Subject: New 36-inch range

Hello,

We fit kitchens for people who cook a lot, many of them in houses without mains gas. We need a freestanding range: six propane burners on top, and below them an electric fan oven with a glazed drop-down door. It is a premium product, and we expect to sell 3,000 a year.

It stands in a 918 mm gap between wooden cabinets, its cooktop level with worktops 914 mm high, on floors up to 10 mm out of true. It goes right back to the wall, with the gas hose (male 1/2 NPT) and the power lead behind it. Handle included, it may stand out 820 mm. The supply is four-wire, 120/240 V, on a 30 A breaker. It may weigh 150 kg, and the cabinets' sides must stay below 90 °C.

The burners should give at least 17 kW together, the strongest at least 4.5 kW, the gentlest no more than 1.8 kW at full flame. Two full pots one behind the other weigh 25 kg, and a 90 mm espresso pot must stand steady. Three quarters of a litre boiled over should stay on top. Burner tops and pot supports must lift off for washing without tools. Gas must stop if a flame goes out, and a brushing hip must not open a tap.

The oven should hold at least 125 litres, reach 260 °C and take a 600 x 350 mm roasting tin. Two racks, each with 10 kg on it, should draw out 250 mm without tipping. The door should open with no more than 50 N at the handle and stay shut by itself. People do stand on open doors: 1,000 N at the edge may bend something slightly, but must not break it or tip the range.

We want a dark body with gold-coloured handle and knobs. The maker is a sheet-metal and enamelling works, without a vacuum-coating plant and with money for only a few large press tools.

Regards

The designer's answer:

**1. One wide oven inside the 918 mm gap**

The range is 914 mm wide, which leaves 2 mm a side. Two ovens side by side would share about 760 mm, so neither could take a 600 mm tin. One cavity, 762 wide, 403 high above its floor plate and 460 deep, gives 141 litres. It leaves 76 mm a side for insulation, hinges, air and the side panel.

**2. A recess for gas and power**

On a flat back, the gas elbow and the cord's cover would hold the range about 50 mm off the wall. The back panel is therefore sunk 59 mm between its side flanges. The elbow looks down this recess, and the cord enters a closed cover lower down. With the bar in front, the range stands out 738 mm, so the 820 mm limit allows the recess without a shallower oven.

**3. A cooktop that holds a spill**

One pressed, enamelled pan lies under all six burners, because a pan joined from strips would leak at its seams. Each burner stands on a boss 4 mm above the pan's floor. About 262,000 mm² of floor lies round the bosses: x 4 mm = 1.05 litres before liquid reaches a burner.

Three cast-iron grates each span two burners. Four fingers reach to 32 mm from each burner's centre, so a 90 mm pot rests on all four. If a 125 N pot stood on one fingertip, the worst section, 16 mm deep and 7 mm wide, would see 125 x 34 / (7 x 16² / 6) = 14 MPa, which is little for cast iron: even the weakest standard grade bears 100.

**4. Six burners from one cup**

A regulator holds 25 mbar. Propane then leaves a jet at √(2 x 2,500 / 1.83) = 52 m/s. The 1.23 mm jet passes 1.19 mm² x 0.88 x 52 m/s, which at 93 MJ/m³ is 5 kW; the 0.70 mm jet gives 1.6 kW. With two burners of 2.7 kW and two of 3.5 kW, the total is 19 kW. All six share one die-cast cup, 18,000 a year from one tool. Jets, heads and caps differ. The 5 kW burner has an inner and an outer ring of flame, fed by one jet, so that the middle of a wide pan is heated too.

Each tap must be pushed in 3 mm before it turns, and a thermocouple in the flame holds its gas valve open. The taps clamp on a 1/2 inch pipe behind the panel.

**5. Oven heat within 30 A**

Bake takes 3,000 + 850 W and broil 3,500 W. Together they would draw 7,350 / 240 = 30.6 A, so a selector on the thermostat's spindle allows one or the other. Fan, blower, lamps and spark module add 107 W between one line and neutral, so that line carries 3,850 / 240 + 107 / 120 = 16.9 A. The thermostat goes to 290 °C, and a separate limiter cuts both lines to the elements at 350 °C.

**6. Keeping heat from the cabinets**

Two 12 mm layers of needled glass felt, good for 550 °C, wrap the cavity. Their seams are staggered. About 49 mm of air lies between felt and side panel. Felt alone would still let heat rise into the box under the burners, where the controls are. A blower therefore draws room air through the door and up from the base, and drives it out at the rear trim. A disc switch starts it at 50 °C. The trim's slots open over the recess, so spills fall outside the body.

**7. A door that a person may stand on**

Without springs, a door of about 15 kg with its centre 235 mm from the pivot needs 35 N·m, or 80 N at the bar. Each hinge therefore has a link that pulls a 3.7 N/mm spring. Shut, the springs are stretched 36 mm: 2 x 133 N x 64 mm = 17 N·m, or 40 N at the bar. This supposes springs wound without initial tension, which their drawing must state. That also presses the door on its gasket.

At 90 degrees the end of the link's slot meets a roller and stops the door. 1,000 N at the edge, 493 mm from the pivot, acts against a 41 mm lever: 12 kN, or 6 kN a link. The arms are 5 mm S355 plate, 31 mm wide at the weakest place. There, 500 N x 437 mm / 801 mm³ = 273 MPa, against a yield of 355. That is with the load in the middle. Near a corner, one arm may take almost all of it, up to 546 MPa. How much the door passes to the other arm must be worked out before release, and arms and pins made thicker if it is too little.

**8. Holding the back down**

The same load turns the range about its front feet with 1,000 N x 571 mm = 571 N·m. Its own weight gives back only about 260. A bracket screwed to the floor reaches 20 mm into a rear leg and takes the remaining 600 N or so. Its 48 x 4 mm tongue sees at most 600 x 24 / 128 = 113 MPa, against a yield of 235.

With the feet turned in, the tongue lies 1 mm above the leg's plate. The feet can raise that plate by 21 mm, and a tongue fixed high enough for all of that would let the back lift about 21 mm before it held, which is too much with boiling pots on top. Slotted steel packing plates of 1, 2, 4, 7 and 7 mm therefore come in the box, with floor screws long enough for all of them; neither are in the model yet. Once the feet are levelled, the installer draws the range out and packs the bracket up by as much as that leg's foot is extended, rounded up to a full millimetre. Packed 8 mm or more too low, the tongue would slip in under the plate and hold nothing. With the range back in place, the installer therefore presses on the edge of the open door with about 500 N, ready to let go: the back must stop after 2 mm at most.

**9. Racks that do not tip out**

Channel runners at five heights hold each rack from above and below. At its stop, 286 mm out, 121 mm of rack is still in the channel. It comes out only when lifted over the stops.

**10. Dark and gold without vacuum coating**

The dark outer sheet is stainless 430 under a tinted silicone coat. The handle, knobs, bezels and leg covers are plated with nickel and brass under a clear lacquer; the badge is polished brass.

**Making, at 3,000 a year**

- Body, burner box, back and brackets: cut and folded sheet, which needs no large tools. Holes stay clear of bends.
- Pan, door skin and door liner: the three large press tools. Walls slope and corners are round.
- Cavity: folded, seam-welded, then enamelled.
- Grates and caps: sand-cast iron with draft, enamelled.
- Cups and heads: die-cast aluminium. Ports open toward the cap, so the die forms them.
- Knobs, bezels and handle ends: die-cast zinc, cored to thin walls.
- Double burner's crown: forged brass, drilled.
- Hinge plates: cut from 5 mm plate; pins and bushes turned.
- Bought: taps, regulator, jets, thermocouples, spark parts, elements, thermostat, limiter, fan motor, blower, lamps, glass, gasket and feet.

**Assembly**

1. Weld rails, sills and legs to the base; fit feet and terminal block.
2. Weld and enamel the cavity with its front frame, wrap it and set it on the base.
3. Fit elements, lamps, rack guides, rear felt and shield, fan, baffle and floor plate.
4. Add burner box, blower and spark module; clip in the sensing bulbs.
5. Fit the gas train, then supports, cups and jets; test for leaks.
6. Build and hang the door; hook its springs.
7. Wire up; fit side panels, kick plate, controls, back and trim.
8. Screw down the pan; add heads, caps and grates. Test flames, earth and insulation.

**Check against the brief**

- Gap 918 mm: met, 914. Cooktop 914 mm: met, measured from the floor's highest point; the feet can only raise it.
- Floor 10 mm out: met; the feet extend 21 mm. The front feet are levelled with their covers off.
- Against the wall, 1/2 NPT: met. Standing out 820 mm: met, 738.
- Mass 150 kg: estimated at 135, to be weighed.
- 30 A: met, 16.9 A.
- Cabinets below 90 °C: to be tested.
- Burners 17, 4.5 and 1.8 kW: 19, 5 and 1.6 by calculation; flames to be tested.
- Pots of 25 kg: the fingers are strong enough; the pan's rim and the ledge under it are to be tested.
- 90 mm pot: met. Spill of 0.75 litre: met, 1.05. Tops lift off: met; the pan itself is screwed down and wiped in place.
- Gas stops without flame: provided, closing time to be tested. The sensors' tips have no key, so the fitter must aim them.
- Taps safe from a brush: met, push 3 mm and turn.
- Oven 125 litres: met, 141. Tin: met, the racks have 704 x 400 mm free. 260 °C: the thermostat allows 290; to be tested.
- Racks 250 mm out: met, 286; the 10 kg load is to be tested. They have 1.5 mm of play a side and 8 mm in height, so a rack drawn fully out droops by about 4 degrees.
- Door 50 N: about 42 with friction, to be tested. Stays shut: met by calculation.
- 1,000 N on the door: arms and bracket hold by calculation if it stands in the middle, to be tested; near a corner the arms aren't yet shown to hold. The hinge pins may take a slight set, and the back lifts up to 2 mm before the bracket holds it, provided that the installer has packed it up to suit the foot. Packed 8 mm or more too low, it holds nothing, so the installer must try it.
- Dark and gold: met with coats that need no vacuum plant.
- Few large press tools: met, three.

design.py (build123d, millimetres) builds the pieces and their assembly, and ends with product, the parts list, where each made piece names the folder of its shop programs. Its other words: bodies: what moves as one, the first standing still; joins: how the copies of a body hold; joints: a tree, each at 0 in the pose drawn; after: joints that move first; holds_by: the pair that keeps a setting, or hand, or load; lifts_off: kept on by its weight, or free to be pulled out; flexible: thin and springy; stops: copies that meet at the end of a range; loops: pins that close a linkage; springs: their two ends; cables: drawn only; order: each copy with the way it comes from, and how far; show: about six seconds of the product at work; along: threaded on before the wire is fixed; beside: lies by the product; carries: the load of its use; yearly: how many are made in a year; spec: the ratings, loads, sizes and flows of such a product. Part 1 of 4:

FILE: design.py
"""36-inch dual-fuel range: six sealed propane burners over an electric convection oven."""
from math import asin, atan2, cos, degrees, dist, hypot, radians, sin, sqrt, tan

from build123d import *


# ---- Body. Its panels are measured from the floor under the middle of the door's face.
T = 1  # sheet, bent to an inside radius of one thickness
SIDE, TOP, SKIRT = 456, 914, 70  # half the width, the cooktop, the lower edge of the panels
FRONT, REAR = 50, 669  # faces of the front frame and of the back panel's flanges
BACK, RECESS_X, KERB_X = 610, 431, 260  # the back is sunk for the gas line and the cord; the trim's slots lie over this recess, outside the body
FLANGE = 22
INSET = SIDE - FLANGE - 4  # flanges that lie between the side panels end here
SEAM = SIDE - FLANGE / 2  # screws in the side panels' flanges
SEAM_Z = (130, 450, 745, 890)
MIDDLE = (FRONT + T + REAR) / 2
BASE_T, BASE_Z, BASE_H = 1.5, SKIRT + T, 25
DECK = BASE_Z + BASE_T
KICK_TOP, DOOR_BOTTOM, DOOR_TOP, PANEL_BOTTOM, PANEL_TOP = 183, 206, 719, 725, 873
LEDGE_Y, LEDGE_NOSE, LEDGE_UNDER, LEDGE_BACK = -22, 888, -13, 54
TRIM_Y, TRIM_LOW, TRIM_HIGH = 614, 936, 952
TRIM_SLOTS, TRIM_PITCH, TRIM_SLOT, TRIM_HOLE = 43, 20.25, (33, 7), 9
DISH, DISH_DEPTH = (35.5, 9.5), 1  # the sunk floor round each slot
LEG_X, LEG_Y = 320, (100, 620)
LEG_T, LEG_W, LEG_LIP, LEG_Z = 2.5, 60, 24, 22
SILL_TOP = DECK + 20
APRON_X, APRON_Z = LEG_X - LEG_W / 2 - 5, DECK + 4  # the back panel reaches down between the sills, and keeps fingers from the terminals
BRACKET_T, TONGUE_Z = 4, LEG_Z + LEG_T + 1  # just above the leg's plate; packing plates lift the bracket as far as the foot is extended
COVER_TOP, COVER_FOOT, COVER_Z, COVER_DEPTH = 146, 134, 6, 96
FOOT_D, FOOT_H, FOOT_STUD = 40, 14, 40
CLEAR, PILOT = 4.6, 3.2  # holes for the 4.2 tapping screws
M5_CLEAR, M6_CLEAR = 5.5, 6.6

# ---- Controls
KNOB_Z, KNOB_PITCH, OVEN_KNOB = 803, 116, 3  # the last: its place in the row, from 0
BEZEL_D, BEZEL_TOP_D, BEZEL_BORE, BEZEL_H, BEZEL_FLOOR = 78, 68, 63, 11, 2
KNOB_D, KNOB_BACK, KNOB_FACE, KNOB_TIP, GRIP_W = 61, 7, 26, 46, 19
KNOB_WALL, KNOB_HUB, KNOB_CLIP_T = 2, 9, 0.4
STEM_D, STEM_FLAT, STEM_OUT, STEM_PUSH, STEM_TURN = 8, 6.5, 22, 3, 160  # the taps' 8 mm D-stem
TAP_SCREWS, TAP_PIPE, TAP_OUTLET, TAP_D, TAP_BACK = 33, 59, 25, 24, 104  # gas tap with flame failure device
TAP_RISE, TAP_SPIGOT, CLAMP_SCREWS, CLAMP_H = 35, 6, 31, 14  # its saddle for 1/2 inch pipe
TONGUE_X, TONGUE_Y = 290, 105  # two tongues of the control panel are screwed under the burner box
SPINDLE_D, SPINDLE_FLAT, SPINDLE_OUT, THERMOSTAT_SCREWS = 6, 4.6, 23, 28  # the thermostat's 6 mm D-spindle
INDEX_Z, INDEX_D = 850, 4
BUTTON_X, BUTTON_Z, BUTTON_D, BUTTON_PUSH = 420, 757, 19, 2.5
SIGNAL_X, SIGNAL_Z, SIGNAL_D = 40, 845, 12

# ---- Cooktop
GRATE_PITCH, GRATE_Y, GRATE_W, GRATE_L, GRATE_Z = 290, 331, 286, 552, 913
GRATE_H, GRATE_RIM, GRATE_LAND, GRATE_SLOPE, GRATE_DRAFT, GRATE_BLEND = 27, 16, 5, 22, 2, 2.5
FINGER_W, FINGER_TIP, FINGER_IN, DIAGONAL_IN = 7, 8, 32, 81
GRATE_FOOT, PAD_D, PAD_T = (132, 248), 12, 2
BURNER_Y = 130  # each way from the middle of a grate
RIM_Z, PAN_Z = 903, 879
PAN_W, PAN_L, BOSS_H, BOSS_BLEND = 830, 468, 4, 4  # each burner stands on a boss, above what is spilt
PAN_X, PAN_Y0, PAN_Y1 = SIDE - FLANGE - 1, LEDGE_BACK + 1, TRIM_Y - 1  # it lifts out between side panels, ledge and trim
PAN_LIP, PAN_CORNER, PAN_BEND = 9, 12, 3  # its edge is turned up all round
PAN_WELL = dict(size=(PAN_W, PAN_L), corner=40, depth=RIM_Z - PAN_Z + BOSS_H, run=18, radius=8)
CAP_D = {"Small": 42, "Medium": 70, "Large": 93, "Dual": 130}
RING_CAP_BORE, CAP_T = 75, 4
RING_SPIGOT, RING_ROOM = 4, 2.7  # the width of the ring cap's spigot, and the depth of its notch in the crown
PORTS = {"Small": 16, "Medium": 28, "Large": 36, "Dual": 56}
JET_BORE = {"Small": 0.7, "Medium": 0.9, "Large": 1.03, "Dual": 1.23}  # 1.6, 2.7, 3.5 and 5 kW on propane at 25 mbar
HEAD_H, HEAD_RIM, DUAL_BASE_H, CROWN_H = 18, 4, 12, 12
CUP_D, CUP_BORE, CUP_FLANGE, CUP_FLANGE_T, CUP_SCREWS = 30, 24, 54, 4, 39
CUP_FLOOR, CUP_SOCKET, CUP_PORT, CUP_END = -38, -44, -50, -62  # the jet's seat, the end of the tube's socket, the olive's seat
PORT_BORE, SOCKET_D = 9, 6.1
SEAL_T, SEAL_SET = 1, 0.85
THROAT_R, THROAT_Z = {"Small": 5.5, "Medium": 5.5, "Large": 6.5, "Dual": 7}, -24  # the venturis' mouths
TIP_GAP, TIP_REACH, TIP_ANGLE, SPARK_Z, PROBE_Z, TIP_SEAL_T = 4, 12, 22.5, 15.5, 20, 1  # tips of the electrodes and thermocouples
SPOKE_W, SPOKE_WALL, SPOKE_L = 21, 2.5, 51  # four gas channels of the dual burner, with air between them
SUPPORT_X, SUPPORT_W, SUPPORT_Z = 351, 48, PAN_Z - T - SEAL_SET - CUP_FLANGE_T
# size, column, row and the place of its knob
BURNERS = [("Medium", -1, 1, -3), ("Large", -1, -1, -2), ("Medium", 0, 1, -1), ("Small", 0, -1, 1), ("Large", 1, 1, 2), ("Dual", 1, -1, 3)]

# ---- Gas train
BOX_Z, BOX_Y, BOX_X = PANEL_BOTTOM + T, 20, 452
BOX_TOP, BOX_LEDGE = RIM_Z - 2 * T, 42  # the pan's corners are screwed down on its top flanges
PIPE_D, PIPE_WALL, PIPE_BEND, NPT_PITCH, NPT_L, NPT_IN = 21.3, 2.8, 35, 1.814, 14, 12  # 1/2 inch pipe, and the 1/2 NPT thread of its fittings
PIPE_Y, PIPE_Z, PIPE_LEFT, PIPE_RIGHT, PIPE_BACK = T + TAP_PIPE, KNOB_Z + TAP_RISE, -404, 380, 494
TUBE_D, TUBE_WALL, TUBE_BEND, TUBE_Z = 6, 0.8, 20, 744
TUBE_SEAT, TUBE_END = TAP_OUTLET - 6, PAN_Z + CUP_SOCKET - 0.5
STAND_T, STAND_X, STAND_SCREWS = 2, 1.5 * KNOB_PITCH, [(13, 18), (13, 60)]
NIPPLE_L, REGULATOR_L, ELBOW_REACH, ELBOW_DROP = 50, 80, 41, 29

# ---- Cooling. The blower draws air through the door, over the oven and up from the base, and drives it out at the trim
BLOWER_X, BLOWER_Y, BLOWER_L, BLOWER_W, BLOWER_H, WHEEL_D = -210, 568, 190, 76, 80, 60
INLET, SPOUT, SPOUT_Z = (170, 50), (170, 36), 55
INTAKE, INTAKE_Z = (26, 12), 708
CHANNEL_W, CHANNEL_DEPTH, CHANNEL_Z = 200, 48, (585, 898)  # one for the blower, one for the flue

# ---- Oven. The racks are seen through the window
OVEN_X, OVEN_Y, OVEN_BOTTOM, OVEN_TOP, LAP = 381, 511, 245, 675, 17
MOUTH_X, MOUTH_BOTTOM, MOUTH_TOP = 379, 272, 665
GASKET_D, GASKET_W, GASKET_H, GASKET_Z = 12, 780, 424, 473
PAD_WOOL, WOOL_GRADE = 12, "needled E-glass felt, 550 C"  # all the insulation; no felt of wool or polyester will do
WOOL = 2 * PAD_WOOL
WRAP_W, WRAP_H = 2 * (OVEN_X + T), OVEN_TOP + T - OVEN_BOTTOM + LAP
WRAP_L, WRAP_GAP = OVEN_Y - FRONT - 6, 9
# Each layer is two halves, with the seams apart: half the inside width, inside height, inside radius
INNER_BLANKET, OUTER_BLANKET = (WRAP_H / 2, WRAP_W / 2, PAD_WOOL), (WRAP_W / 2 + PAD_WOOL, WRAP_H / 2 + PAD_WOOL, WOOL)
SHIELD_Y = OVEN_Y + T + WOOL
FAN_Z, FAN_D, FAN_BLADES, FAN_BLADE_H, FAN_Y = 462, 150, 8, 18, OVEN_Y - 7
BAFFLE_W, BAFFLE_H, BAFFLE_DEPTH = 300, 230, 32
ELEMENT_D, ELEMENT_REACH, ELEMENT_TAIL, BAKE_Z, BROIL_Z = 8, 385, 50, 258, 652
LEGS_IN, LEGS_OUT, ELEMENT_SCREWS, SCREW_LIFT = 20, 50, 70, 20  # the screws lie clear of the tubes
FLOOR_NOTCH = (80, 20)
LAMP_X, LAMP_Z, LAMP_HOLE = 290, 600, 35.5
FLUE_X, FLUE_Y, FLUE_Z, FLUE_D, FLUE_WALL = 190, (OVEN_Y - 2, BACK + 15), 620, 25, 2
BULB_X, BULB_Z, CAPILLARY_X, LIMITER_Z, BLOWER_SWITCH_AT = -170, (630, 602), -48, 272, (-170, 540)
BLOCK_Y, FUSE_AT, GROMMET_AT, MODULE_AT = 575, (-50, 120), (-20, 575), (145, 330)
HATCH_W, HATCH_H, HATCH_X, HATCH_Z = 160, 186, BLOWER_X, 207  # the blower's channel is a roof over it
LID_W, LID_H, LID_DEPTH = HATCH_W + 16, HATCH_H + 16, 46
CORD_D, CORD_Z = 16, 150
LEVEL_Z, LEVEL_PITCH, LEVELS, RACK_LEVELS = 324, 54, 5, (1, 3)
RACK_Y, RACK_L, RACK_ROD, RACK_BEND, RACK_WIRE, RACK_PITCH, RACK_WIRES, RACK_GRIP = 70, 400, 8, 16, 3.5, 24, 30, 70
WIRE_END, WIRE_CHAMFER, WELD_SINK = 3, 0.5, 0.045
POST_W, POST_T, POST_Y, POST_Z = 12, 4, (110, 430), (296, 576)
RUNNER_H, RUNNER_W, RUNNER_T, RUNNER_X = 20, 15, 2, OVEN_X - POST_T
RACK_X = RUNNER_X - RUNNER_T - 1.5 - RACK_ROD / 2
RACK_BARS = (RACK_L / 2, 290)  # the second carries the stops
STOP_D, STOP_L, STOP_DROP, STOP_X, STOP_Y = 5, 18, 11, RUNNER_X - RUNNER_W - 5.5, RACK_Y + 5
RACK_STOP_Y = RACK_BARS[1] + (RACK_ROD + STOP_D) / 2 - WELD_SINK
RACK_TRAVEL, RACK_LIFT = RACK_Y + RACK_STOP_Y - STOP_D - STOP_Y, 6.5
RACK_PLAY = OVEN_Y - BAFFLE_DEPTH - T - RACK_Y - RACK_L - RACK_ROD / 2  # up to the baffle
RACK_BUTT = 290  # where the frame's ends meet
RACK_WAY = [(RACK_X, RACK_BUTT + 0.2, 0), (RACK_X, RACK_L, 0), (-RACK_X, RACK_L, 0), (-RACK_X, 0, 0), (RACK_X, 0, 0), (RACK_X, RACK_BUTT - 0.2, 0)]

# ---- Door
DOOR_T, DOOR_BEND = 40, 2
WINDOW_W, WINDOW_H, WINDOW_R, WINDOW_Z = 634, 288, 10, 462
WINDOW_WELL = dict(size=(657, 311), corner=21, depth=7, run=7, radius=5)
LINER_WELL = dict(size=(674, 328), corner=20, depth=7, run=6, radius=4)
PANE_W, PANE_H, PANE_T, PANE_R = 654, 308, 4, 12
TAPE_FREE, TAPE = 1.8, 1.5  # the edge tape as sold and as squeezed
PANE_Y = (WINDOW_WELL["depth"] + T + TAPE, DOOR_T - T + TAPE)
RETAINER_L, RETAINER_SCREW, RETAINER_STEP, RETAINER_LIP = (600, 250), 28, PAD_WOOL - 2, 20
DOOR_WOOL, DOOR_WOOL_WINDOW = (790, 470), (WINDOW_W + 80, WINDOW_H + 80)
DOOR_VENTS, DOOR_VENT_PITCH, DOOR_VENT, DOOR_VENT_Y = 23, 34, (26, 5), 13
BAR_D, BAR_WALL, BAR_X, BAR_Y, BAR_Z = 30, 1.5, 355, 48, 655
END_L, END_W, END_TIP, END_WALL = 84, 60, 34, 2.5
END_SCREWS, END_TAP, SPIGOT_L = [(26, -20), (26, 20)], 13, 15
BACKING_T, BACKING_X, BACKING_Z = 2, (-75, 55), (-33, 57)  # from the end of the bar
BADGE_W, BADGE_H, BADGE_T, BADGE_Z = 129, 64, 2, 256

# ---- Hinges
PIVOT, GUIDE, CLAW_BOLT, ANCHOR = (22, 226), (150, 208), (75, 196), (545, 135)
DOOR_SWING, CRANK, CRANK_ANGLE, LINK_L = 90, 60, 20, 195
RAIL_X, RAIL_T, RAIL_LOW, PLATE, PLAY = 409, 3, DECK + 40, 5, 0.5
CLAW_X, CLAW_NECK = RAIL_X + RAIL_T, 30
ARM_X = CLAW_X + PLATE + PLAY
LINK_X = ARM_X + PLATE + PLAY
PIN_D, PIN_HOLE, PIN_HEAD, PIN_GRIP, CLIP_D, CLIP_T = 8, 8.4, 12, 2 * PLATE + 2 * PLAY, 6, 0.7
ROLLER_D, ROLLER_BORE, ROLLER_L, LOCK_HOLE = 14, 10, 5.6, (49, 5)
BUSH_D, BUSH_COLLAR, BUSH_L, M6_HOLE = ROLLER_BORE - 0.08, 20, 2 * PLATE + 3 * PLAY, 6.4
ARM_FRONT, ARM_GUSSET, ARM_TOP, STRIP_W, STRIP_Z = 8, 282, 675, 30, 290
ARM_SCREWS = [(ARM_X + PLATE + STRIP_W / 2, z) for z in (305, 400, 530, 660)]
SPRING_WIRE, SPRING_D, SPRING_COILS, SPRING_FREE, HOOK_HOLE = 4, 28, 50, 258, 6


def crank(swing):
    """Where the link's pin lies when the door is open by swing."""
    return PIVOT[0] + CRANK * cos(radians(CRANK_ANGLE + swing)), PIVOT[1] + CRANK * sin(radians(CRANK_ANGLE + swing))


LINK_ANGLE = degrees(atan2(GUIDE[1] - crank(0)[1], GUIDE[0] - crank(0)[0]))
LINK_TAIL = (crank(0)[0] + LINK_L * cos(radians(LINK_ANGLE)), crank(0)[1] + LINK_L * sin(radians(LINK_ANGLE)))
HOOK_PLAY = Vector(0, (HOOK_HOLE - SPRING_WIRE) / 2, 0)
SPRING_ENDS = {s: (Vector(s * (LINK_X + PLATE / 2), *LINK_TAIL) + HOOK_PLAY, Vector(s * (RAIL_X + RAIL_T / 2), *ANCHOR) - HOOK_PLAY) for s in (-1, 1)}
SPRING_L = (SPRING_ENDS[1][1] - SPRING_ENDS[1][0]).length

# ---- Places
UP, DOWN, AHEAD, BEHIND, LEFT, RIGHT = (0, 0, 1), (0, 0, -1), (0, -1, 0), (0, 1, 0), (-1, 0, 0), (1, 0, 0)
LOW, HIGH = (Align.CENTER, Align.CENTER, Align.MIN), (Align.CENTER, Align.CENTER, Align.MAX)
BOTH = (-1, 1)


def facing(way, *points):
    """Places whose z axis points along way."""
    return [Plane(p, x_dir=BEHIND if way[0] else RIGHT, z_dir=way).location for p in points]


KNOBS = facing(AHEAD, *[(k * KNOB_PITCH, 0, KNOB_Z) for k in range(-3, 4)])
TAPS = facing(AHEAD, *[(knob * KNOB_PITCH, T, KNOB_Z) for *_, knob in BURNERS])
THERMOSTAT = facing(AHEAD, (0, T, KNOB_Z))[0]
KNOB_SEATS = [at * Pos(Z=(SPINDLE_OUT - STEM_OUT) * (k == OVEN_KNOB)) for k, at in enumerate(KNOBS)]  # each knob bottoms on its stem
BUTTONS = facing(AHEAD, *[(s * BUTTON_X, 0, BUTTON_Z) for s in BOTH])
SIGNAL = facing(AHEAD, (SIGNAL_X, 0, SIGNAL_Z))[0]
CUPS = [Pos(column * GRATE_PITCH, GRATE_Y + row * BURNER_Y, PAN_Z) for _, column, row, _ in BURNERS]
RIM_R = {size: d / 2 - (2 if size == "Dual" else 1) for size, d in CAP_D.items()}
SKIRT_R = {size: r + 3 for size, r in RIM_R.items()}
# The tips stand just outside the heads' skirts, which lift past them; the spark jumps 3 to 4, in front of a port
ELECTRODES, PROBES = [[cup * Rot(Z=a) * Pos(0, RIM_R[size] + TIP_GAP + TIP_REACH) for cup, (size, *_) in zip(CUPS, BURNERS)] for a in (TIP_ANGLE, -TIP_ANGLE)]
BOSSES = [(cup * Pos(0, shift), RIM_R[size] + 25 - shift) for cup, (size, *_) in zip(CUPS, BURNERS) for shift in [16 * (size == "Dual")]]  # place and radius
SUPPORTS = [Pos(0, GRATE_Y + s * BURNER_Y) for s in BOTH]
GRATES = [Pos(k * GRATE_PITCH, GRATE_Y, GRATE_Z) for k in (-1, 0, 1)]
GRATE_FEET = [Pos(s * GRATE_FOOT[0], e * GRATE_FOOT[1], RIM_Z + PAD_T - GRATE_Z) for s in BOTH for e in BOTH]
LEGS = [Pos(s * LEG_X, y) for y in LEG_Y for s in BOTH]
STANDS = [Pos(-STAND_X, PIPE_Y, BOX_Z + T), Pos(STAND_X, PIPE_Y, BOX_Z + T), Pos(PIPE_LEFT, 400, BOX_Z + T) * Rot(Z=-90)]
LAMPS = facing(AHEAD, *[(s * LAMP_X, OVEN_Y, LAMP_Z) for s in BOTH])
MOTOR = facing(AHEAD, (0, SHIELD_Y + T, FAN_Z))[0]
BULBS = facing(AHEAD, *[(BULB_X, OVEN_Y, z) for z in BULB_Z])  # of the thermostat and of the limiter
CAPILLARY = facing(AHEAD, (BULB_X + CAPILLARY_X, OVEN_Y, sum(BULB_Z) / 2))[0]
LIMITER, BLOWER_SWITCH = facing(BEHIND, *[(x, SHIELD_Y + T, z) for x, z in ((HATCH_X, LIMITER_Z), BLOWER_SWITCH_AT)])
FUSE, HATCH, *CHANNELS = facing(BEHIND, *[(x, BACK + T, z) for x, z in (FUSE_AT, (HATCH_X, HATCH_Z), (BLOWER_X, sum(CHANNEL_Z) / 2), (FLUE_X, sum(CHANNEL_Z) / 2))])
GLAND = facing(RIGHT, (HATCH_X + LID_W / 2 + T, BACK + T + LID_DEPTH / 2, CORD_Z))[0]
BLOCK = Pos(HATCH_X, BLOCK_Y, DECK)
BLOWER = Pos(BLOWER_X, BLOWER_Y, BOX_Z + T)
NIPPLE = facing(BEHIND, (PIPE_LEFT, PIPE_BACK + NIPPLE_L, PIPE_Z))[0]
ELBOW = NIPPLE * Pos(Z=REGULATOR_L - 2 * NPT_IN)
GROMMET = Pos(*GROMMET_AT, BOX_Z + T)
# Earth studs on the base, the oven and the control panel, each on a spot that is left bare: the face under the toothed washer, and the thickness of the sheet
EARTHS = [(BLOCK * Pos(64, 5), BASE_T), (facing(BEHIND, (-335, OVEN_Y + T, 170))[0], T), (facing(DOWN, (-60, 13, PANEL_TOP - T))[0], 2 * T)]
WRAP = Pos(0, (FRONT + OVEN_Y) / 2, OVEN_TOP + T - WRAP_H / 2)
GASKET_CLIPS = facing(AHEAD, *[(x, FRONT, GASKET_Z + s * GASKET_H / 2) for x in (-340, -115, 115, 340) for s in BOTH], *[(s * GASKET_W / 2, FRONT, GASKET_Z) for s in BOTH])
RETAINERS = [Pos(0, 0, WINDOW_Z) * Rot(Y=a) * Pos(0, 0, (WINDOW_W if a % 180 else WINDOW_H) / 2 + 0.5) for a in (0, 180, 90, 270)]
HANDLE_ENDS = [Plane((s * BAR_X, 0, BAR_Z), x_dir=(s, 0, 0), z_dir=AHEAD).location for s in BOTH]
HANDLE_PLATES = [Plane((s * BAR_X, T + BACKING_T / 2, BAR_Z), x_dir=(s, 0, 0), z_dir=(0, -s, 0)).location for s in BOTH]
RUNNER_Z = [LEVEL_Z + k * LEVEL_PITCH - RACK_ROD / 2 - RUNNER_T + RUNNER_H / 2 for k in range(LEVELS)]
RUNNERS = [Plane((s * RUNNER_X, RACK_Y - WIRE_END, z), x_dir=(0, 0, -s), z_dir=BEHIND).location for s in BOTH for z in RUNNER_Z]
RACKS = [Pos(0, RACK_Y, LEVEL_Z + k * LEVEL_PITCH) for k in RACK_LEVELS]
WIRE_Z = (RACK_ROD + RACK_WIRE) / 2 - WELD_SINK
# A rack's stops hang down, and meet those under the front of the runners whether it is held level or droops; it is lifted over them
RUNNER_STOPS = [facing((s, 0, 0), (s * (STOP_X - 4.5), STOP_Y, z - (RUNNER_H + STOP_D) / 2 + WELD_SINK))[0] for s in BOTH for z in RUNNER_Z]
RACK_STOPS = [at * Pos(s * STOP_X, RACK_STOP_Y, -STOP_DROP) for at in RACKS for s in BOTH]
WIRE_X = [(k - (RACK_WIRES - 1) / 2) * RACK_PITCH for k in range(RACK_WIRES)]
SLOPE_L = hypot(REAR + 2 * T - TRIM_Y, TRIM_HIGH - TRIM_LOW)

SLOPE = Plane((0, TRIM_Y, TRIM_LOW), x_dir=RIGHT, z_dir=(0, TRIM_LOW - TRIM_HIGH, REAR + 2 * T - TRIM_Y))
TRIM_VENTS = [SLOPE.location * Pos((k - TRIM_SLOTS // 2) * TRIM_PITCH, SLOPE_L / 2) for k in range(TRIM_SLOTS)]

# Rows of sheet-metal screws, each at the face under its head
SCREWS = {
    "frame": facing(AHEAD, *[(x, FRONT, BASE_Z + 14) for x in (-380, -130, 130, 380)]),
    "oven foot": facing(UP, *[(s * LEG_X, OVEN_Y + 20, SILL_TOP + T) for s in BOTH]),
    "bake": facing(AHEAD, *[(s * ELEMENT_SCREWS, OVEN_Y - T, BAKE_Z + SCREW_LIFT) for s in BOTH]),

    "broil": facing(AHEAD, *[(s * ELEMENT_SCREWS, OVEN_Y - T, BROIL_Z - SCREW_LIFT) for s in BOTH]),
    "hanger": facing(DOWN, (0, OVEN_Y - ELEMENT_REACH + 15, OVEN_TOP - T)),
    "bulb": [at * Pos(0, -12, T) for at in BULBS],
    "left guide": facing(RIGHT, *[(POST_T - OVEN_X, y, z) for y in POST_Y for z in POST_Z]),
    "right guide": facing(LEFT, *[(OVEN_X - POST_T, y, z) for y in POST_Y for z in POST_Z]),
    "left shield": facing(LEFT, *[(-OVEN_X - 2 * T, OVEN_Y + 10, z) for z in (300, 620)]),
    "right shield": facing(RIGHT, *[(OVEN_X + 2 * T, OVEN_Y + 10, z) for z in (300, 620)]),
    "motor": facing(BEHIND, *[(s * 42, SHIELD_Y + T + 2, FAN_Z) for s in BOTH]),
    "limiter": [LIMITER * Pos(s * 29, 0, T) for s in BOTH],
    "blower switch": [BLOWER_SWITCH * Pos(s * 18, 0, T) for s in BOTH],
    "baffle": facing(AHEAD, *[(s * (BAFFLE_W / 2 + 12), OVEN_Y - T, FAN_Z + e * 90) for s in BOTH for e in BOTH]),
    "block": [BLOCK * Pos(s * 40, 0, 3) for s in BOTH],
    "box": facing(UP, *[(x, FRONT + 13, BOX_Z + T) for x in (-230, -40, 230)]),
    "module": facing(UP, *[(MODULE_AT[0], MODULE_AT[1] + s * 56, BOX_Z + T + 2) for s in BOTH]),
    "stands": [at * Pos(*hole, STAND_T) for at in STANDS for hole in STAND_SCREWS],
    "blower": [BLOWER * Pos(s * 70, -BLOWER_W / 2 - 9, T) for s in BOTH],
    "supports": [at * Pos(s * (SUPPORT_X + 13), e * 12, BOX_Z + 2 * T) for at in SUPPORTS for s in BOTH for e in BOTH],
    "panel": facing(UP, *[(s * TONGUE_X + e * 15, TONGUE_Y, BOX_Z + T) for s in BOTH for e in BOTH]),
    "pan": facing(UP, *[(s * (PAN_X - 15), y, RIM_Z) for y in (PAN_Y0 + 11, PAN_Y1 - 16) for s in BOTH]),
    "side front": facing(AHEAD, *[(s * SEAM, FRONT, z) for s in BOTH for z in (SEAM_Z[0], *SEAM_Z[2:])]),
    "side bottom": facing(DOWN, *[(s * (SEAM - 2), MIDDLE + e * 200, SKIRT) for s in BOTH for e in BOTH]),
    "side rear": facing(BEHIND, *[(s * SEAM, REAR + T, z) for s in BOTH for z in SEAM_Z[:3]]),
    "base rear": facing(BEHIND, *[(x, BACK + T, BASE_Z + 14) for x in (-240, -90, 90, 240)]),
    "box rear": facing(BEHIND, *[(x, BACK + T, BOX_Z + 14) for x in (-360, -10, 360)]),
    "channels": [at * Pos(s * (CHANNEL_W / 2 + 12), e * 120, T) for at in CHANNELS for s in BOTH for e in BOTH],
    "trim": facing(BEHIND, *[(x, REAR + 2 * T, SEAM_Z[3]) for x in (-SEAM, SEAM)]),
    "hatch": [HATCH * Pos(s * (LID_W / 2 + 12), e * 85, T) for s in BOTH for e in BOTH],
    "kick top": facing(AHEAD, *[(x, FRONT - T, KICK_TOP + 9) for x in (-370, 0, 370)]),
    "kick bottom": facing(DOWN, *[(s * 200, FRONT + 14, SKIRT) for s in BOTH]),
    "covers": facing(DOWN, *[(s * LEG_X + e * (COVER_TOP / 2 + 11), LEG_Y[0], SKIRT) for s in BOTH for e in BOTH]),
    "retainers": [at * facing(BEHIND, (s * RETAINER_L[k // 2] * 0.4, DOOR_T, RETAINER_SCREW))[0] for k, at in enumerate(RETAINERS) for s in BOTH],
    "door top": facing(UP, *[(x, DOOR_T - 10, DOOR_TOP) for x in (-385, 0, 385)]),
    "door bottom": facing(DOWN, *[(x, DOOR_T - 10, DOOR_BOTTOM) for x in (-385, 0, 385)]),
}
BEZEL_SCREWS = [at * Pos(0, s * (THERMOSTAT_SCREWS if k == OVEN_KNOB else TAP_SCREWS) / 2, BEZEL_FLOOR) for k, at in enumerate(KNOBS) for s in BOTH]
CUP_SCREW_PLACES = [at * Pos(s * CUP_SCREWS / 2, 0) for at in CUPS for s in BOTH]
CLAMP_SCREW_PLACES = [at * facing(BEHIND, (0, TAP_RISE + CLAMP_H, s * CLAMP_SCREWS / 2 - TAP_PIPE))[0] for at in TAPS for s in BOTH]
HANDLE_SCREWS = facing(BEHIND, *[(s * (BAR_X + x), T + BACKING_T, BAR_Z + z) for s in BOTH for x, z in END_SCREWS])
HINGE_SCREWS = facing(BEHIND, *[(s * x, DOOR_T, z) for s in BOTH for x, z in ARM_SCREWS])


# ---- Features that many pieces share; each works on the part that is being built
def fold(plane, corners, span, t=T, radius=None):
    """Bent sheet that lies to the left of corners; span is its reach along the plane's normal."""
    points = [Vector(c) for c in corners]
    ways = [(b - a).normalized() for a, b in zip(points, points[1:])]
    lefts = [Vector(-w.Y, w.X) for w in ways]
    others = [p + (a + b) * t / (1 + a.dot(b)) for p, a, b in zip(points, lefts[:1] + lefts, lefts + lefts[-1:])]
    with BuildSketch() as section:
        Polygon(*points, *others[::-1], align=None)
        for a, b, p, q in zip(ways, ways[1:], points[1:], others[1:]):
            for corner, more in zip((p, q), (t, 0) if a.cross(b).Z > 0 else (0, t)):
                fillet(section.vertices().sort_by_distance(corner)[0], (radius or t) + more)
    extrude(plane.offset(span[0]) * section.sketch, span[1] - span[0], dir=plane.z_dir)


def fold_x(corners, half, **sheet):
    """Corners (y, z), reaching half each way along x."""
    fold(Plane.YZ, corners, (-half, half), **sheet)


def fold_y(corners, y0, y1, **sheet):
    """Corners (x, z)."""
    fold(Plane.XZ, corners, (-y1, -y0), **sheet)


def fold_z(corners, z0, z1, **sheet):
    """Corners (x, y)."""
    fold(Plane.XY, corners, (z0, z1), **sheet)


def block(x, y, z, mode=Mode.ADD):
    """A box between two values of x, of y and of z."""
    with Locations((sum(x) / 2, sum(y) / 2, sum(z) / 2)):
        Box(abs(x[1] - x[0]), abs(y[1] - y[0]), abs(z[1] - z[0]), mode=mode)


def rod(d, z0, z1, mode=Mode.ADD):
    with Locations((0, 0, z0)):
        Cylinder(d / 2, z1 - z0, align=LOW, mode=mode)


def hexagon(flats, z0, z1):
    extrude(Face(Wire.make_polygon([Vector(flats / sqrt(3), 0, z0).rotate(Axis.Z, 60 * k) for k in range(6)])), z1 - z0, dir=UP)


def turned(*corners, inside=0, mode=Mode.ADD):
    """A section (r, z) turned about z, its hollow corners rounded by inside."""
    points = [Vector(r, 0, z) for r, z in corners]
    section = Face(Wire.make_polygon(points))
    turns = [(b - a).normalized().cross((c - b).normalized()).dot(section.normal_at()) for a, b, c in zip(points[-1:] + points, points, points[1:] + points)]
    if inside:
        section = section.fillet_2d(inside, [section.vertices().sort_by_distance(p)[0] for p, turn in zip(points, turns) if turn < -0.5])
    revolve(section, Axis.Z, mode=mode)


def holes(d, *places, reach=6):
    """Holes at places, or at the rows of screws that are named."""
    with Locations(*[at for p in places for at in (SCREWS[p] if isinstance(p, str) else [p])]):
        Cylinder(d / 2, 2 * reach, mode=Mode.SUBTRACT)


def windows(size, radius, places, reach=4):
    """Openings with round corners; slots, if the radius is half the width."""
    with BuildSketch() as opening:
        if 2 * radius == min(size):
            SlotOverall(max(size), min(size), rotation=90 * (size[1] > size[0]))
        else:
            RectangleRounded(*size, radius)
    extrude([at * opening.face() for at in places], reach, both=True, mode=Mode.SUBTRACT)


def bent_rod(points, radius, d, wall=0):
    with BuildLine() as way:
        FilletPolyline(*points, radius=radius)
    with BuildSketch(Plane(points[0], z_dir=Vector(points[1]) - Vector(points[0]))) as section:
        Circle(d / 2)
        if wall:
            Circle(d / 2 - wall, mode=Mode.SUBTRACT)
    sweep(section.sketch, way.wire())


def well_form(size, corner, depth, run, radius, under=0, margin=12):
    """All that lies over a pressed well, down to under below its upper face. The sheet's plane is z = 0."""
    lean = atan2(run, depth)
    grow = under * tan(radians(45) - lean / 2)
    with BuildPart() as form:
        with BuildSketch(Plane.XY.offset(-under)):
            RectangleRounded(size[0] + 2 * grow, size[1] + 2 * grow, corner + grow)
        extrude(amount=-depth, taper=degrees(lean))
        fillet(form.edges().group_by(Axis.Z)[0], radius + under)
        block((-size[0] / 2 - margin, size[0] / 2 + margin), (-size[1] / 2 - margin, size[1] / 2 + margin), (-under, T))
        mouth = form.faces().filter_by(Axis.Z).filter_by_position(Axis.Z, -under - 0.01, -under + 0.01)[0]
        fillet(mouth.inner_wires()[0].edges(), radius + T - under)
    return form.part


def well(at, sizes):
    """Presses a well into the sheet whose upper face is z = 0 of at."""
    add(at * well_form(**sizes, under=T, margin=6))
    add(at * well_form(**sizes, margin=7), mode=Mode.SUBTRACT)


# ---- Body
def make_base():
    x = SIDE - 3
    with BuildPart() as base:
        fold_x([(FRONT + T, BASE_Z + BASE_H), (FRONT + T, BASE_Z), (REAR, BASE_Z), (REAR, BASE_Z + BASE_H)], INSET, t=BASE_T)
        fold_y([(-x, BASE_Z + BASE_H), (-x, BASE_Z), (x, BASE_Z), (x, BASE_Z + BASE_H)], FRONT + T + 2 * BASE_T, REAR - 2 * BASE_T, t=BASE_T)
        block((-KERB_X - 3, KERB_X + 3), (BACK - 5, REAR), (BASE_Z, BASE_Z + BASE_H), Mode.SUBTRACT)  # the recess is open to the floor
        fold_x([(BACK - 20, BASE_Z), (BACK, BASE_Z), (BACK, BASE_Z + BASE_H)], KERB_X, t=BASE_T)
        windows((10, 100), 5, [Pos(k * 60, MIDDLE, BASE_Z) for k in range(-4, 5)])  # cooling air
        holes(PILOT, "frame", "side bottom", "base rear", "kick bottom", "covers", "block")
        holes(M5_CLEAR, EARTHS[0][0])
    return base.part


def make_sill():
    x, z = LEG_W / 2, SILL_TOP - BASE_T
    with BuildPart() as sill:
        fold_y([(-x - LEG_LIP, DECK), (-x, DECK), (-x, z), (x, z), (x, DECK), (x + LEG_LIP, DECK)], FRONT + 5, REAR - 4, t=BASE_T)
        holes(PILOT, Pos(LEG_X, 0) * SCREWS["oven foot"][0])
    return sill.part


def make_leg():
    x, z = LEG_W / 2, BASE_Z - LEG_T
    with BuildPart() as leg:
        fold_y([(-x - LEG_LIP, z), (-x, z), (-x, LEG_Z), (x, LEG_Z), (x, z), (x + LEG_LIP, z)], -x, x, t=LEG_T)
        holes(11, Pos(Z=LEG_Z))
    return leg.part


def make_anti_tip_bracket():
    """Its tongue reaches into a rear leg, and holds the range down if someone stands on the door"""
    with BuildPart() as bracket:
        fold_x([(10, TONGUE_Z), (34, TONGUE_Z), (34, BRACKET_T), (-10, BRACKET_T)], 60, t=BRACKET_T)
        for s in BOTH:
            block((s * 24, s * 60), (0, 50), (14, TONGUE_Z + BRACKET_T), Mode.SUBTRACT)
        windows((FOOT_D + 6, 2 * FOOT_D + 6), FOOT_D / 2 + 3, [Pos(0, -FOOT_D / 2, BRACKET_T / 2)])  # the foot slides in here
        holes(M5_CLEAR, *[Pos(s * 42, 12) for s in BOTH])
    return bracket.part


def make_leg_cover():
    top, foot, y = COVER_TOP / 2, COVER_FOOT / 2, COVER_DEPTH / 2
    with BuildPart() as cover:
        fold_y([(-top - 20, SKIRT), (-top, SKIRT), (-foot, COVER_Z), (foot, COVER_Z), (top, SKIRT), (top + 20, SKIRT)], -y, y)
        fold_x([(-y - 2 * T, COVER_Z + 4), (-y - 2 * T, COVER_Z), (0, COVER_Z)], foot - 2 * T)
        with BuildSketch(Plane.XZ.offset(y + T)):
            Polygon((-foot, COVER_Z + 2 * T), (foot, COVER_Z + 2 * T), (top, SKIRT), (-top, SKIRT), align=None)
        extrude(amount=T)
        windows((FOOT_D + 6, COVER_DEPTH + FOOT_D + 6), FOOT_D / 2 + 3, [Pos(0, y, COVER_Z)])  # it slides off past the foot
        holes(CLEAR, *[Pos(s * (top + 11), 0, SKIRT) for s in BOTH])
    return cover.part


def make_right_rail():
    y, z = ANCHOR
    with BuildPart() as rail:
        fold_y([(RAIL_X, DECK + 20), (RAIL_X, DECK), (RAIL_X + 27, DECK)], FRONT + 8, y + 45, t=RAIL_T)
        with BuildSketch(Plane.YZ.offset(RAIL_X)):
            Polygon((FRONT + 8, DECK + 10), (y + 45, DECK + 10), (y + 45, z + 4), (y - 7, z + 8), (y - 7, z - 5), (y + 18, z - 9), (y + 18, RAIL_LOW),
                    (GUIDE[0] + 50, RAIL_LOW), (GUIDE[0] + 14, GUIDE[1] + 12), (FRONT + 8, GUIDE[1] + 12), align=None)
        extrude(amount=RAIL_T, dir=RIGHT)
        holes(M6_CLEAR, *facing(RIGHT, (RAIL_X, *GUIDE), (RAIL_X, *CLAW_BOLT)))
        holes(HOOK_HOLE, *facing(RIGHT, (RAIL_X, *ANCHOR)))
    return rail.part


def make_left_rail():
    return mirror(make_right_rail(), Plane.YZ)


def make_side_panel():
    x = SIDE - FLANGE
    with BuildPart() as side:
        fold_z([(x, FRONT + T), (SIDE, FRONT + T), (SIDE, REAR), (x, REAR)], SKIRT + 2 * T, TOP - 2 * T)
        fold_y([(x, SKIRT), (SIDE, SKIRT), (SIDE, TOP), (x, TOP)], FRONT + 3 * T, REAR - 2 * T)
        for d, heights in ((PILOT, SEAM_Z[:2]), (CLEAR, SEAM_Z[2:])):  # alike at both ends: one panel fits either side
            holes(d, *facing(AHEAD, *[(SEAM, y, z) for y in (FRONT, REAR) for z in heights]))
        holes(CLEAR, "side bottom")
    return side.part


def make_front_frame():
    x, low, high = SIDE - 2, PANEL_BOTTOM + T + 0.3, PANEL_TOP - T
    with BuildPart() as frame:
        fold_z([(x, T), (x, FRONT + T), (SIDE - FLANGE, FRONT + T)], low, high)  # a wing that bears the control panel
        chamfer(frame.faces().sort_by(Axis.Y)[0].edges().filter_by(Axis.X), 3)
        block((SIDE - FLANGE, x - 2 * T), (FRONT, FRONT + T), (DECK, SEAM_Z[3] + 12))
        mirror(about=Plane.YZ)
        block((FLANGE - SIDE, SIDE - FLANGE), (FRONT, FRONT + T), (DECK, BOX_Z - 4))
        fold_x([(FRONT + FLANGE, BOX_Z), (FRONT, BOX_Z), (FRONT, DECK)], TONGUE_X - 35)
        windows((2 * MOUTH_X, MOUTH_TOP - MOUTH_BOTTOM), 15, facing(AHEAD, (0, FRONT, (MOUTH_TOP + MOUTH_BOTTOM) / 2)))
        windows((24, 162), 3, facing(AHEAD, *[(s * (ARM_X + 3.5), FRONT, PIVOT[1] - 5) for s in BOTH]))  # the hinges pass here
        windows(INTAKE, INTAKE[1] / 2, facing(AHEAD, *[((k - DOOR_VENTS // 2) * DOOR_VENT_PITCH, FRONT, INTAKE_Z) for k in range(DOOR_VENTS)]))  # air from the door
        holes(CLEAR, "frame", "side front")
        holes(PILOT, "box", "kick top")
        holes(3.3, *GASKET_CLIPS)
    return frame.part


def make_back_panel():
    x, y, low, top = RECESS_X, BACK + T, BASE_Z + BASE_H + 1, RIM_Z - T
    with BuildPart() as back:
        fold_z([(SIDE - 2, REAR + T), (x, REAR + T), (x, y), (-x, y), (-x, REAR + T), (2 - SIDE, REAR + T)], low, top - 4)
        fold_x([(y, low), (y, top), (BACK - 36, top)], x - 3)  # the pan's rear edge lies on this flange
        block((-APRON_X, APRON_X), (BACK, y), (APRON_Z, low))
        windows((HATCH_W, HATCH_H), 8, [HATCH])
        windows((SPOUT[0] + 4, SPOUT[1] + 4), 2, facing(BEHIND, (BLOWER_X, BACK, BOX_Z + T + SPOUT_Z)))
        windows((36, 54), 6, facing(BEHIND, (PIPE_LEFT, BACK, PIPE_Z - 8)))
        windows((10, 90), 5, facing(BEHIND, *[(330 + k * 18, BACK, 820) for k in range(5)]))  # air for the burners
        holes(FLUE_D + 4, *facing(BEHIND, (FLUE_X, BACK, FLUE_Z)))
        holes(12.3, FUSE)
        holes(CLEAR, "side rear", "base rear", "box rear", "trim", *SCREWS["pan"][2:])
        holes(PILOT, "hatch", "channels")
    return back.part


def hood(width, height, depth):
    """A hat section on z = 0, with a floor at +y."""
    x, y = width / 2, height / 2
    fold_y([(-x - FLANGE, 0), (-x, 0), (-x, depth), (x, depth), (x, 0), (x + FLANGE, 0)], T - y, y - T)
    fold_x([(0, depth), (y, depth), (y, 0.5)], x - T)


def make_exhaust_channel():
    """What falls through the trim's slots runs out at the open corners of its floor"""
    with BuildPart() as channel:
        hood(CHANNEL_W, CHANNEL_Z[1] - CHANNEL_Z[0], CHANNEL_DEPTH)
        holes(CLEAR, *[CHANNELS[0].inverse() * at for at in SCREWS["channels"][:4]])
    return channel.part


def make_terminal_cover():
    with BuildPart() as cover:
        hood(LID_W, LID_H, LID_DEPTH)
        mirror(about=Plane.XZ)
        holes(CLEAR, *[HATCH.inverse() * at for at in SCREWS["hatch"]])
        holes(25.3, HATCH.inverse() * GLAND)
    return cover.part


def make_kick_plate():
    y = FRONT - T
    with BuildPart() as kick:
        fold_x([(y - 3, KICK_TOP), (0, KICK_TOP), (0, SKIRT), (y - 3, SKIRT)], SIDE - 2 * T)
        fold_x([(y, KICK_TOP + 16), (y, KICK_TOP), (10, KICK_TOP)], 395)
        block((-220, 220), (10, FRONT + FLANGE), (SKIRT, SKIRT + T))
        fold_z([(-SIDE, y), (-SIDE, 0), (SIDE, 0), (SIDE, y)], SKIRT + 2 * T, KICK_TOP - 2 * T)
        holes(CLEAR, "kick top", "kick bottom", reach=3)
    return kick.part

def make_control_panel():
    y = FRONT - T
    with BuildPart() as panel:
        fold_x([(FLANGE, PANEL_TOP), (0, PANEL_TOP), (0, PANEL_BOTTOM), (y, PANEL_BOTTOM)], SIDE - 2 * T)
        fold_z([(-SIDE, y), (-SIDE, 0), (SIDE, 0), (SIDE, y)], PANEL_BOTTOM + 2 * T, PANEL_TOP - 2 * T)
        for s in BOTH:
            block((s * TONGUE_X - 30, s * TONGUE_X + 30), (y, TONGUE_Y + 10), (PANEL_BOTTOM, BOX_Z))
        holes(PILOT, "panel")
        holes(STEM_D + 4, *KNOBS)
        holes(7, *BEZEL_SCREWS)  # wide, so that each bezel follows its tap
        holes(BUTTON_D + 0.3, *BUTTONS)
        holes(SIGNAL_D + 0.3, SIGNAL)
        holes(M5_CLEAR, EARTHS[2][0])
        holes(INDEX_D, *[at * Pos(0, INDEX_Z - KNOB_Z) for at in KNOBS], reach=0.3)  # engraved index of each knob
    return panel.part

def make_ledge():
    x = SIDE + T
    with BuildPart() as ledge:
        fold_x([(LEDGE_BACK - 2 * T, TOP), (LEDGE_Y, TOP), (LEDGE_Y, LEDGE_NOSE), (LEDGE_UNDER, PANEL_TOP), (FLANGE, PANEL_TOP)], x - 2 * T)
        fold_x([(LEDGE_BACK + 34, RIM_Z - T), (LEDGE_BACK, RIM_Z - T), (LEDGE_BACK, TOP), (0, TOP)], INSET)  # the pan's front edge lies on this step
        fold_y([(x, PANEL_TOP), (x, TOP), (-x, TOP), (-x, PANEL_TOP)], LEDGE_Y + 2 * T, FRONT)
        for s in BOTH:  # the ends follow the nose
            with BuildSketch(Plane.YZ.offset(s * (x - T / 2))):
                Polygon((LEDGE_Y + 2 * T, LEDGE_NOSE - 2), (LEDGE_Y + 2 * T, PANEL_TOP), (LEDGE_UNDER + T, PANEL_TOP), align=None)
            extrude(amount=T / 2, both=True, mode=Mode.SUBTRACT)
        holes(CLEAR, *SCREWS["pan"][:2])
        holes(M5_CLEAR, EARTHS[2][0])
    return ledge.part


def trim_channel():
    y = REAR + 2 * T
    with BuildPart() as trim:
        fold(Plane(SLOPE.origin, x_dir=RIGHT, z_dir=-SLOPE.y_dir), [(SIDE, -45), (SIDE, 0), (-SIDE, 0), (-SIDE, -45)], (3 - SLOPE_L, -3))
        block((-SIDE, SIDE), (TRIM_Y, y + 20), (TOP - 40, TOP), Mode.SUBTRACT)
        block((-SIDE, SIDE), (y - 2 * T, y + 20), (TOP, TRIM_HIGH), Mode.SUBTRACT)
        fold_x([(y, SEAM_Z[3] - 10), (y, TRIM_HIGH), (TRIM_Y, TRIM_LOW), (TRIM_Y, TOP)], SIDE - 2 * T)
        holes(TRIM_HOLE, *[SLOPE.location * Pos(s * SEAM, 14) for s in BOTH], reach=3)
        holes(CLEAR, "trim")
    return trim.part


def make_rear_trim():
    with BuildPart() as dish:
        with BuildSketch():
            SlotOverall(*[size + 2 * DISH_DEPTH for size in DISH], rotation=90)
        extrude(amount=-DISH_DEPTH, taper=45)
    with BuildPart() as trim:
        add(trim_channel())
        add([at * Pos(Z=-T) * dish.part for at in TRIM_VENTS])
        add([at * dish.part for at in TRIM_VENTS], mode=Mode.SUBTRACT)
        windows(TRIM_SLOT[::-1], TRIM_SLOT[1] / 2, TRIM_VENTS)
    return trim.part


# ---- Oven
def make_oven_shell():
    x, y, z, low = OVEN_X + T, FRONT + T, OVEN_TOP + T, OVEN_BOTTOM - LAP
    with BuildPart() as shell:
        fold_z([(OVEN_X, y + 20), (OVEN_X, y), (x + LAP, y)], low, OVEN_TOP - 12)
        mirror(about=Plane.YZ)
        fold_x([(y, z + LAP), (y, OVEN_TOP), (y + 20, OVEN_TOP)], OVEN_X - 12)
        fold_y([(x, low), (x, z), (-x, z), (-x, low)], y + 2 * T, OVEN_Y + LAP)
        holes(PILOT, "left guide", "right guide", "hanger", "left shield", "right shield")
        holes(5.5, *GASKET_CLIPS)
    return shell.part


def make_oven_bottom():
    y, low = FRONT + T, OVEN_BOTTOM - LAP
    with BuildPart() as bottom:
        fold_y([(OVEN_X, low), (OVEN_X, OVEN_BOTTOM), (-OVEN_X, OVEN_BOTTOM), (-OVEN_X, low)], y + 2 * T, OVEN_Y - 2 * T)
        fold_x([(OVEN_Y, low), (OVEN_Y, OVEN_BOTTOM), (y, OVEN_BOTTOM), (y, low)], OVEN_X - 2 * T)
    return bottom.part


def element_legs(y):
    return facing(AHEAD, *[(s * x, y, z) for s in BOTH for x, z in ((LEGS_IN, BAKE_Z), (LEGS_IN, BROIL_Z), (LEGS_OUT, BROIL_Z))])


def make_oven_back():
    y = OVEN_Y + LAP
    with BuildPart() as back:
        fold_z([(-OVEN_X, y), (-OVEN_X, OVEN_Y), (OVEN_X, OVEN_Y), (OVEN_X, y)], SILL_TOP + 2 * T, OVEN_TOP - 2 * T)
        fold_x([(y, OVEN_TOP), (OVEN_Y, OVEN_TOP), (OVEN_Y, SILL_TOP), (OVEN_Y + 30, SILL_TOP)], OVEN_X - 2 * T)
        windows((560, 95), 15, facing(AHEAD, (0, OVEN_Y, 160)))  # two legs are left, which lead little heat to the base
        holes(ELEMENT_D + 2, *element_legs(OVEN_Y), *facing(AHEAD, (0, OVEN_Y, FAN_Z)))
        holes(LAMP_HOLE + 0.2, *LAMPS)  # room for the enamel
        holes(FLUE_D + 0.3, *facing(AHEAD, (FLUE_X, OVEN_Y, FLUE_Z)))
        holes(8, CAPILLARY)
        holes(PILOT, "bake", "broil", "bulb", "baffle", "left shield", "right shield")
        holes(CLEAR, "oven foot")
        holes(M5_CLEAR, EARTHS[1][0])
    return back.part


# What passes through the rear wool and its shield: centre (x, z), length along x and height
REAR_OPENINGS = [((0, BAKE_Z), 2 * LEGS_IN + 18, 18), ((0, BROIL_Z), 2 * LEGS_OUT + 18, 18), ((0, FAN_Z), 18, 18), ((BULB_X + CAPILLARY_X, sum(BULB_Z) / 2), 14, 14),
                 ((FLUE_X, FLUE_Z), FLUE_D + 6, FLUE_D + 6), *[((s * LAMP_X, LAMP_Z), LAMP_HOLE + 10, LAMP_HOLE + 10) for s in BOTH]]


def rear_openings():
    for (x, z), length, height in REAR_OPENINGS:
        if length == height:
            holes(length, *facing(AHEAD, (x, SHIELD_Y, z)), reach=WOOL)
        else:
            windows((length, height), height / 2, facing(AHEAD, (x, SHIELD_Y, z)), WOOL)


def make_rear_shield():
    x, y = OVEN_X + 2 * T, SHIELD_Y + T
    with BuildPart() as shield:
        fold_z([(x, OVEN_Y + 2), (x, y), (-x, y), (-x, OVEN_Y + 2)], OVEN_BOTTOM - LAP, OVEN_TOP)
        rear_openings()
        holes(CLEAR, "left shield", "right shield")
        holes(PILOT, "motor", "limiter", "blower switch")
    return shield.part


def make_rear_wool():
    with BuildPart() as wool:
        block((2 - OVEN_X, OVEN_X - 2), (SHIELD_Y - PAD_WOOL, SHIELD_Y), (OVEN_BOTTOM - LAP, OVEN_TOP - T))
        rear_openings()
    return wool.part


def blanket(x, z, radius):
    with BuildPart() as wool:
        fold_y([(-x, WRAP_GAP / 2), (-x, z), (x, z), (x, WRAP_GAP / 2)], -WRAP_L / 2, WRAP_L / 2, t=PAD_WOOL, radius=radius)
    return wool.part


def make_inner_blanket():
    return blanket(*INNER_BLANKET)


def make_outer_blanket():
    return blanket(*OUTER_BLANKET)


def make_binding_wire():
    with BuildPart() as binding:
        with BuildSketch(Plane.XZ, mode=Mode.PRIVATE) as ring:
            RectangleRounded(WRAP_W + 2 * WOOL, WRAP_H + 2 * WOOL, WOOL + PAD_WOOL)
        with BuildSketch(Plane.YZ):
            with Locations((0, WRAP_H / 2 + WOOL)):
                Circle(0.6)
        sweep(path=ring.sketch.wire())
    return binding.part


def make_flue():
    with BuildPart() as flue:
        rod(FLUE_D, *FLUE_Y)
        rod(FLUE_D - 2 * FLUE_WALL, *FLUE_Y, Mode.SUBTRACT)
    return flue.part


def make_oven_floor():
    x, y, rear = OVEN_X - 11, FRONT + 5, OVEN_Y - 6
    with BuildPart() as floor:
        fold_y([(x, OVEN_BOTTOM), (x, MOUTH_BOTTOM), (-x, MOUTH_BOTTOM), (-x, OVEN_BOTTOM)], y + 2 * T, rear - 2 * T)
        fold_x([(rear, OVEN_BOTTOM), (rear, MOUTH_BOTTOM), (y, MOUTH_BOTTOM), (y, OVEN_BOTTOM)], x - 2 * T)
        windows((FLOOR_NOTCH[0], 2 * FLOOR_NOTCH[1]), 5, facing(AHEAD, (0, rear, OVEN_BOTTOM)))  # the bake element's legs pass here
        windows((8, 90), 4, [Pos(s * (x - 25), 280 + k * 120, MOUTH_BOTTOM) for s in BOTH for k in (-1, 0, 1)])
    return floor.part


def make_baffle():
    """A box round the impeller, with slots that a finger can't pass."""
    x, y, low, high = BAFFLE_W / 2, OVEN_Y - BAFFLE_DEPTH, FAN_Z - BAFFLE_H / 2, FAN_Z + BAFFLE_H / 2
    with BuildPart() as baffle:
        fold_z([(x + FLANGE, OVEN_Y), (x, OVEN_Y), (x, y), (-x, y), (-x, OVEN_Y), (-x - FLANGE, OVEN_Y)], low + T, high - T)
        fold_x([(OVEN_Y - 2, low), (y, low), (y, high), (OVEN_Y - 2, high)], x - T)
        windows((40, 6), 3, [facing(AHEAD, (0, y, FAN_Z))[0] * Rot(Z=20 * k) * Pos(44, 0) for k in range(18)])
        windows((10, 60), 5, facing(RIGHT, *[(s * x, y + BAFFLE_DEPTH / 2, FAN_Z + k * 70) for s in BOTH for k in (-1, 0, 1)]), 2)
        windows((60, 10), 5, [Pos((k - 1.5) * 70, y + BAFFLE_DEPTH / 2, z) for z in (low, high) for k in range(4)], 2)
        holes(CLEAR, "baffle")
    return baffle.part


def make_impeller():
    with BuildPart() as blade:
        fold(Plane.YZ, [(-10, 0), (0, 0), (0, FAN_BLADE_H)], (46, FAN_D / 2))
        block((0, FAN_D / 2), (-16, -2 * T), (0, T))
    with BuildPart() as impeller:
        rod(74, 0, T)
        with PolarLocations(0, FAN_BLADES):
            add(blade.part)
        with BuildSketch() as bore:  # keyed by the flat on the motor's shaft
            Circle(3.1)
            with Locations((0, 4.6)):
                Rectangle(8, 4, mode=Mode.SUBTRACT)
        extrude(amount=T, mode=Mode.SUBTRACT)
    return impeller.part


def make_guide_post():
    with BuildPart() as post:
        block((-POST_W / 2, POST_W / 2), (-10, POST_Z[1] - POST_Z[0] + 10), (0, POST_T))
        holes(4.5, Pos(), Pos(0, POST_Z[1] - POST_Z[0]))
    return post.part


def make_runner():
    """A channel that the rack slides in."""
    with BuildPart() as runner:
        block((-RUNNER_H / 2, RUNNER_H / 2), (0, RUNNER_W), (0, RACK_L))
        block((RUNNER_T - RUNNER_H / 2, RUNNER_H / 2 - RUNNER_T), (RUNNER_T, RUNNER_W), (0, RACK_L), Mode.SUBTRACT)
    return runner.part


def make_rack_frame():
    with BuildPart() as frame:  # its ends are butt welded where they lie in a runner; the seam is left as a gap
        bent_rod(RACK_WAY, RACK_BEND, RACK_ROD)
    return frame.part


def straight_wire(d, length):
    with BuildPart() as wire:
        rod(d, 0, length)
        chamfer(wire.edges().filter_by(GeomType.CIRCLE), WIRE_CHAMFER)
    return wire.part


def make_stop_wire():
    return straight_wire(STOP_D, STOP_L)


def make_rack_wire():
    return straight_wire(RACK_WIRE, RACK_L + 2 * WIRE_END)


def make_short_rack_wire():
    return straight_wire(RACK_WIRE, RACK_L + 2 * WIRE_END - RACK_GRIP)


def make_rack_bar():
    return straight_wire(RACK_ROD, 2 * RACK_X - RACK_ROD)


def make_rack_grip():
    return straight_wire(RACK_ROD, 5 * RACK_PITCH + 6)


# ---- Door
SKIN_WELL_AT = facing(AHEAD, (0, 0, WINDOW_Z))[0]
LINER_WELL_AT = facing(AHEAD, (0, DOOR_T - T, WINDOW_Z))[0]
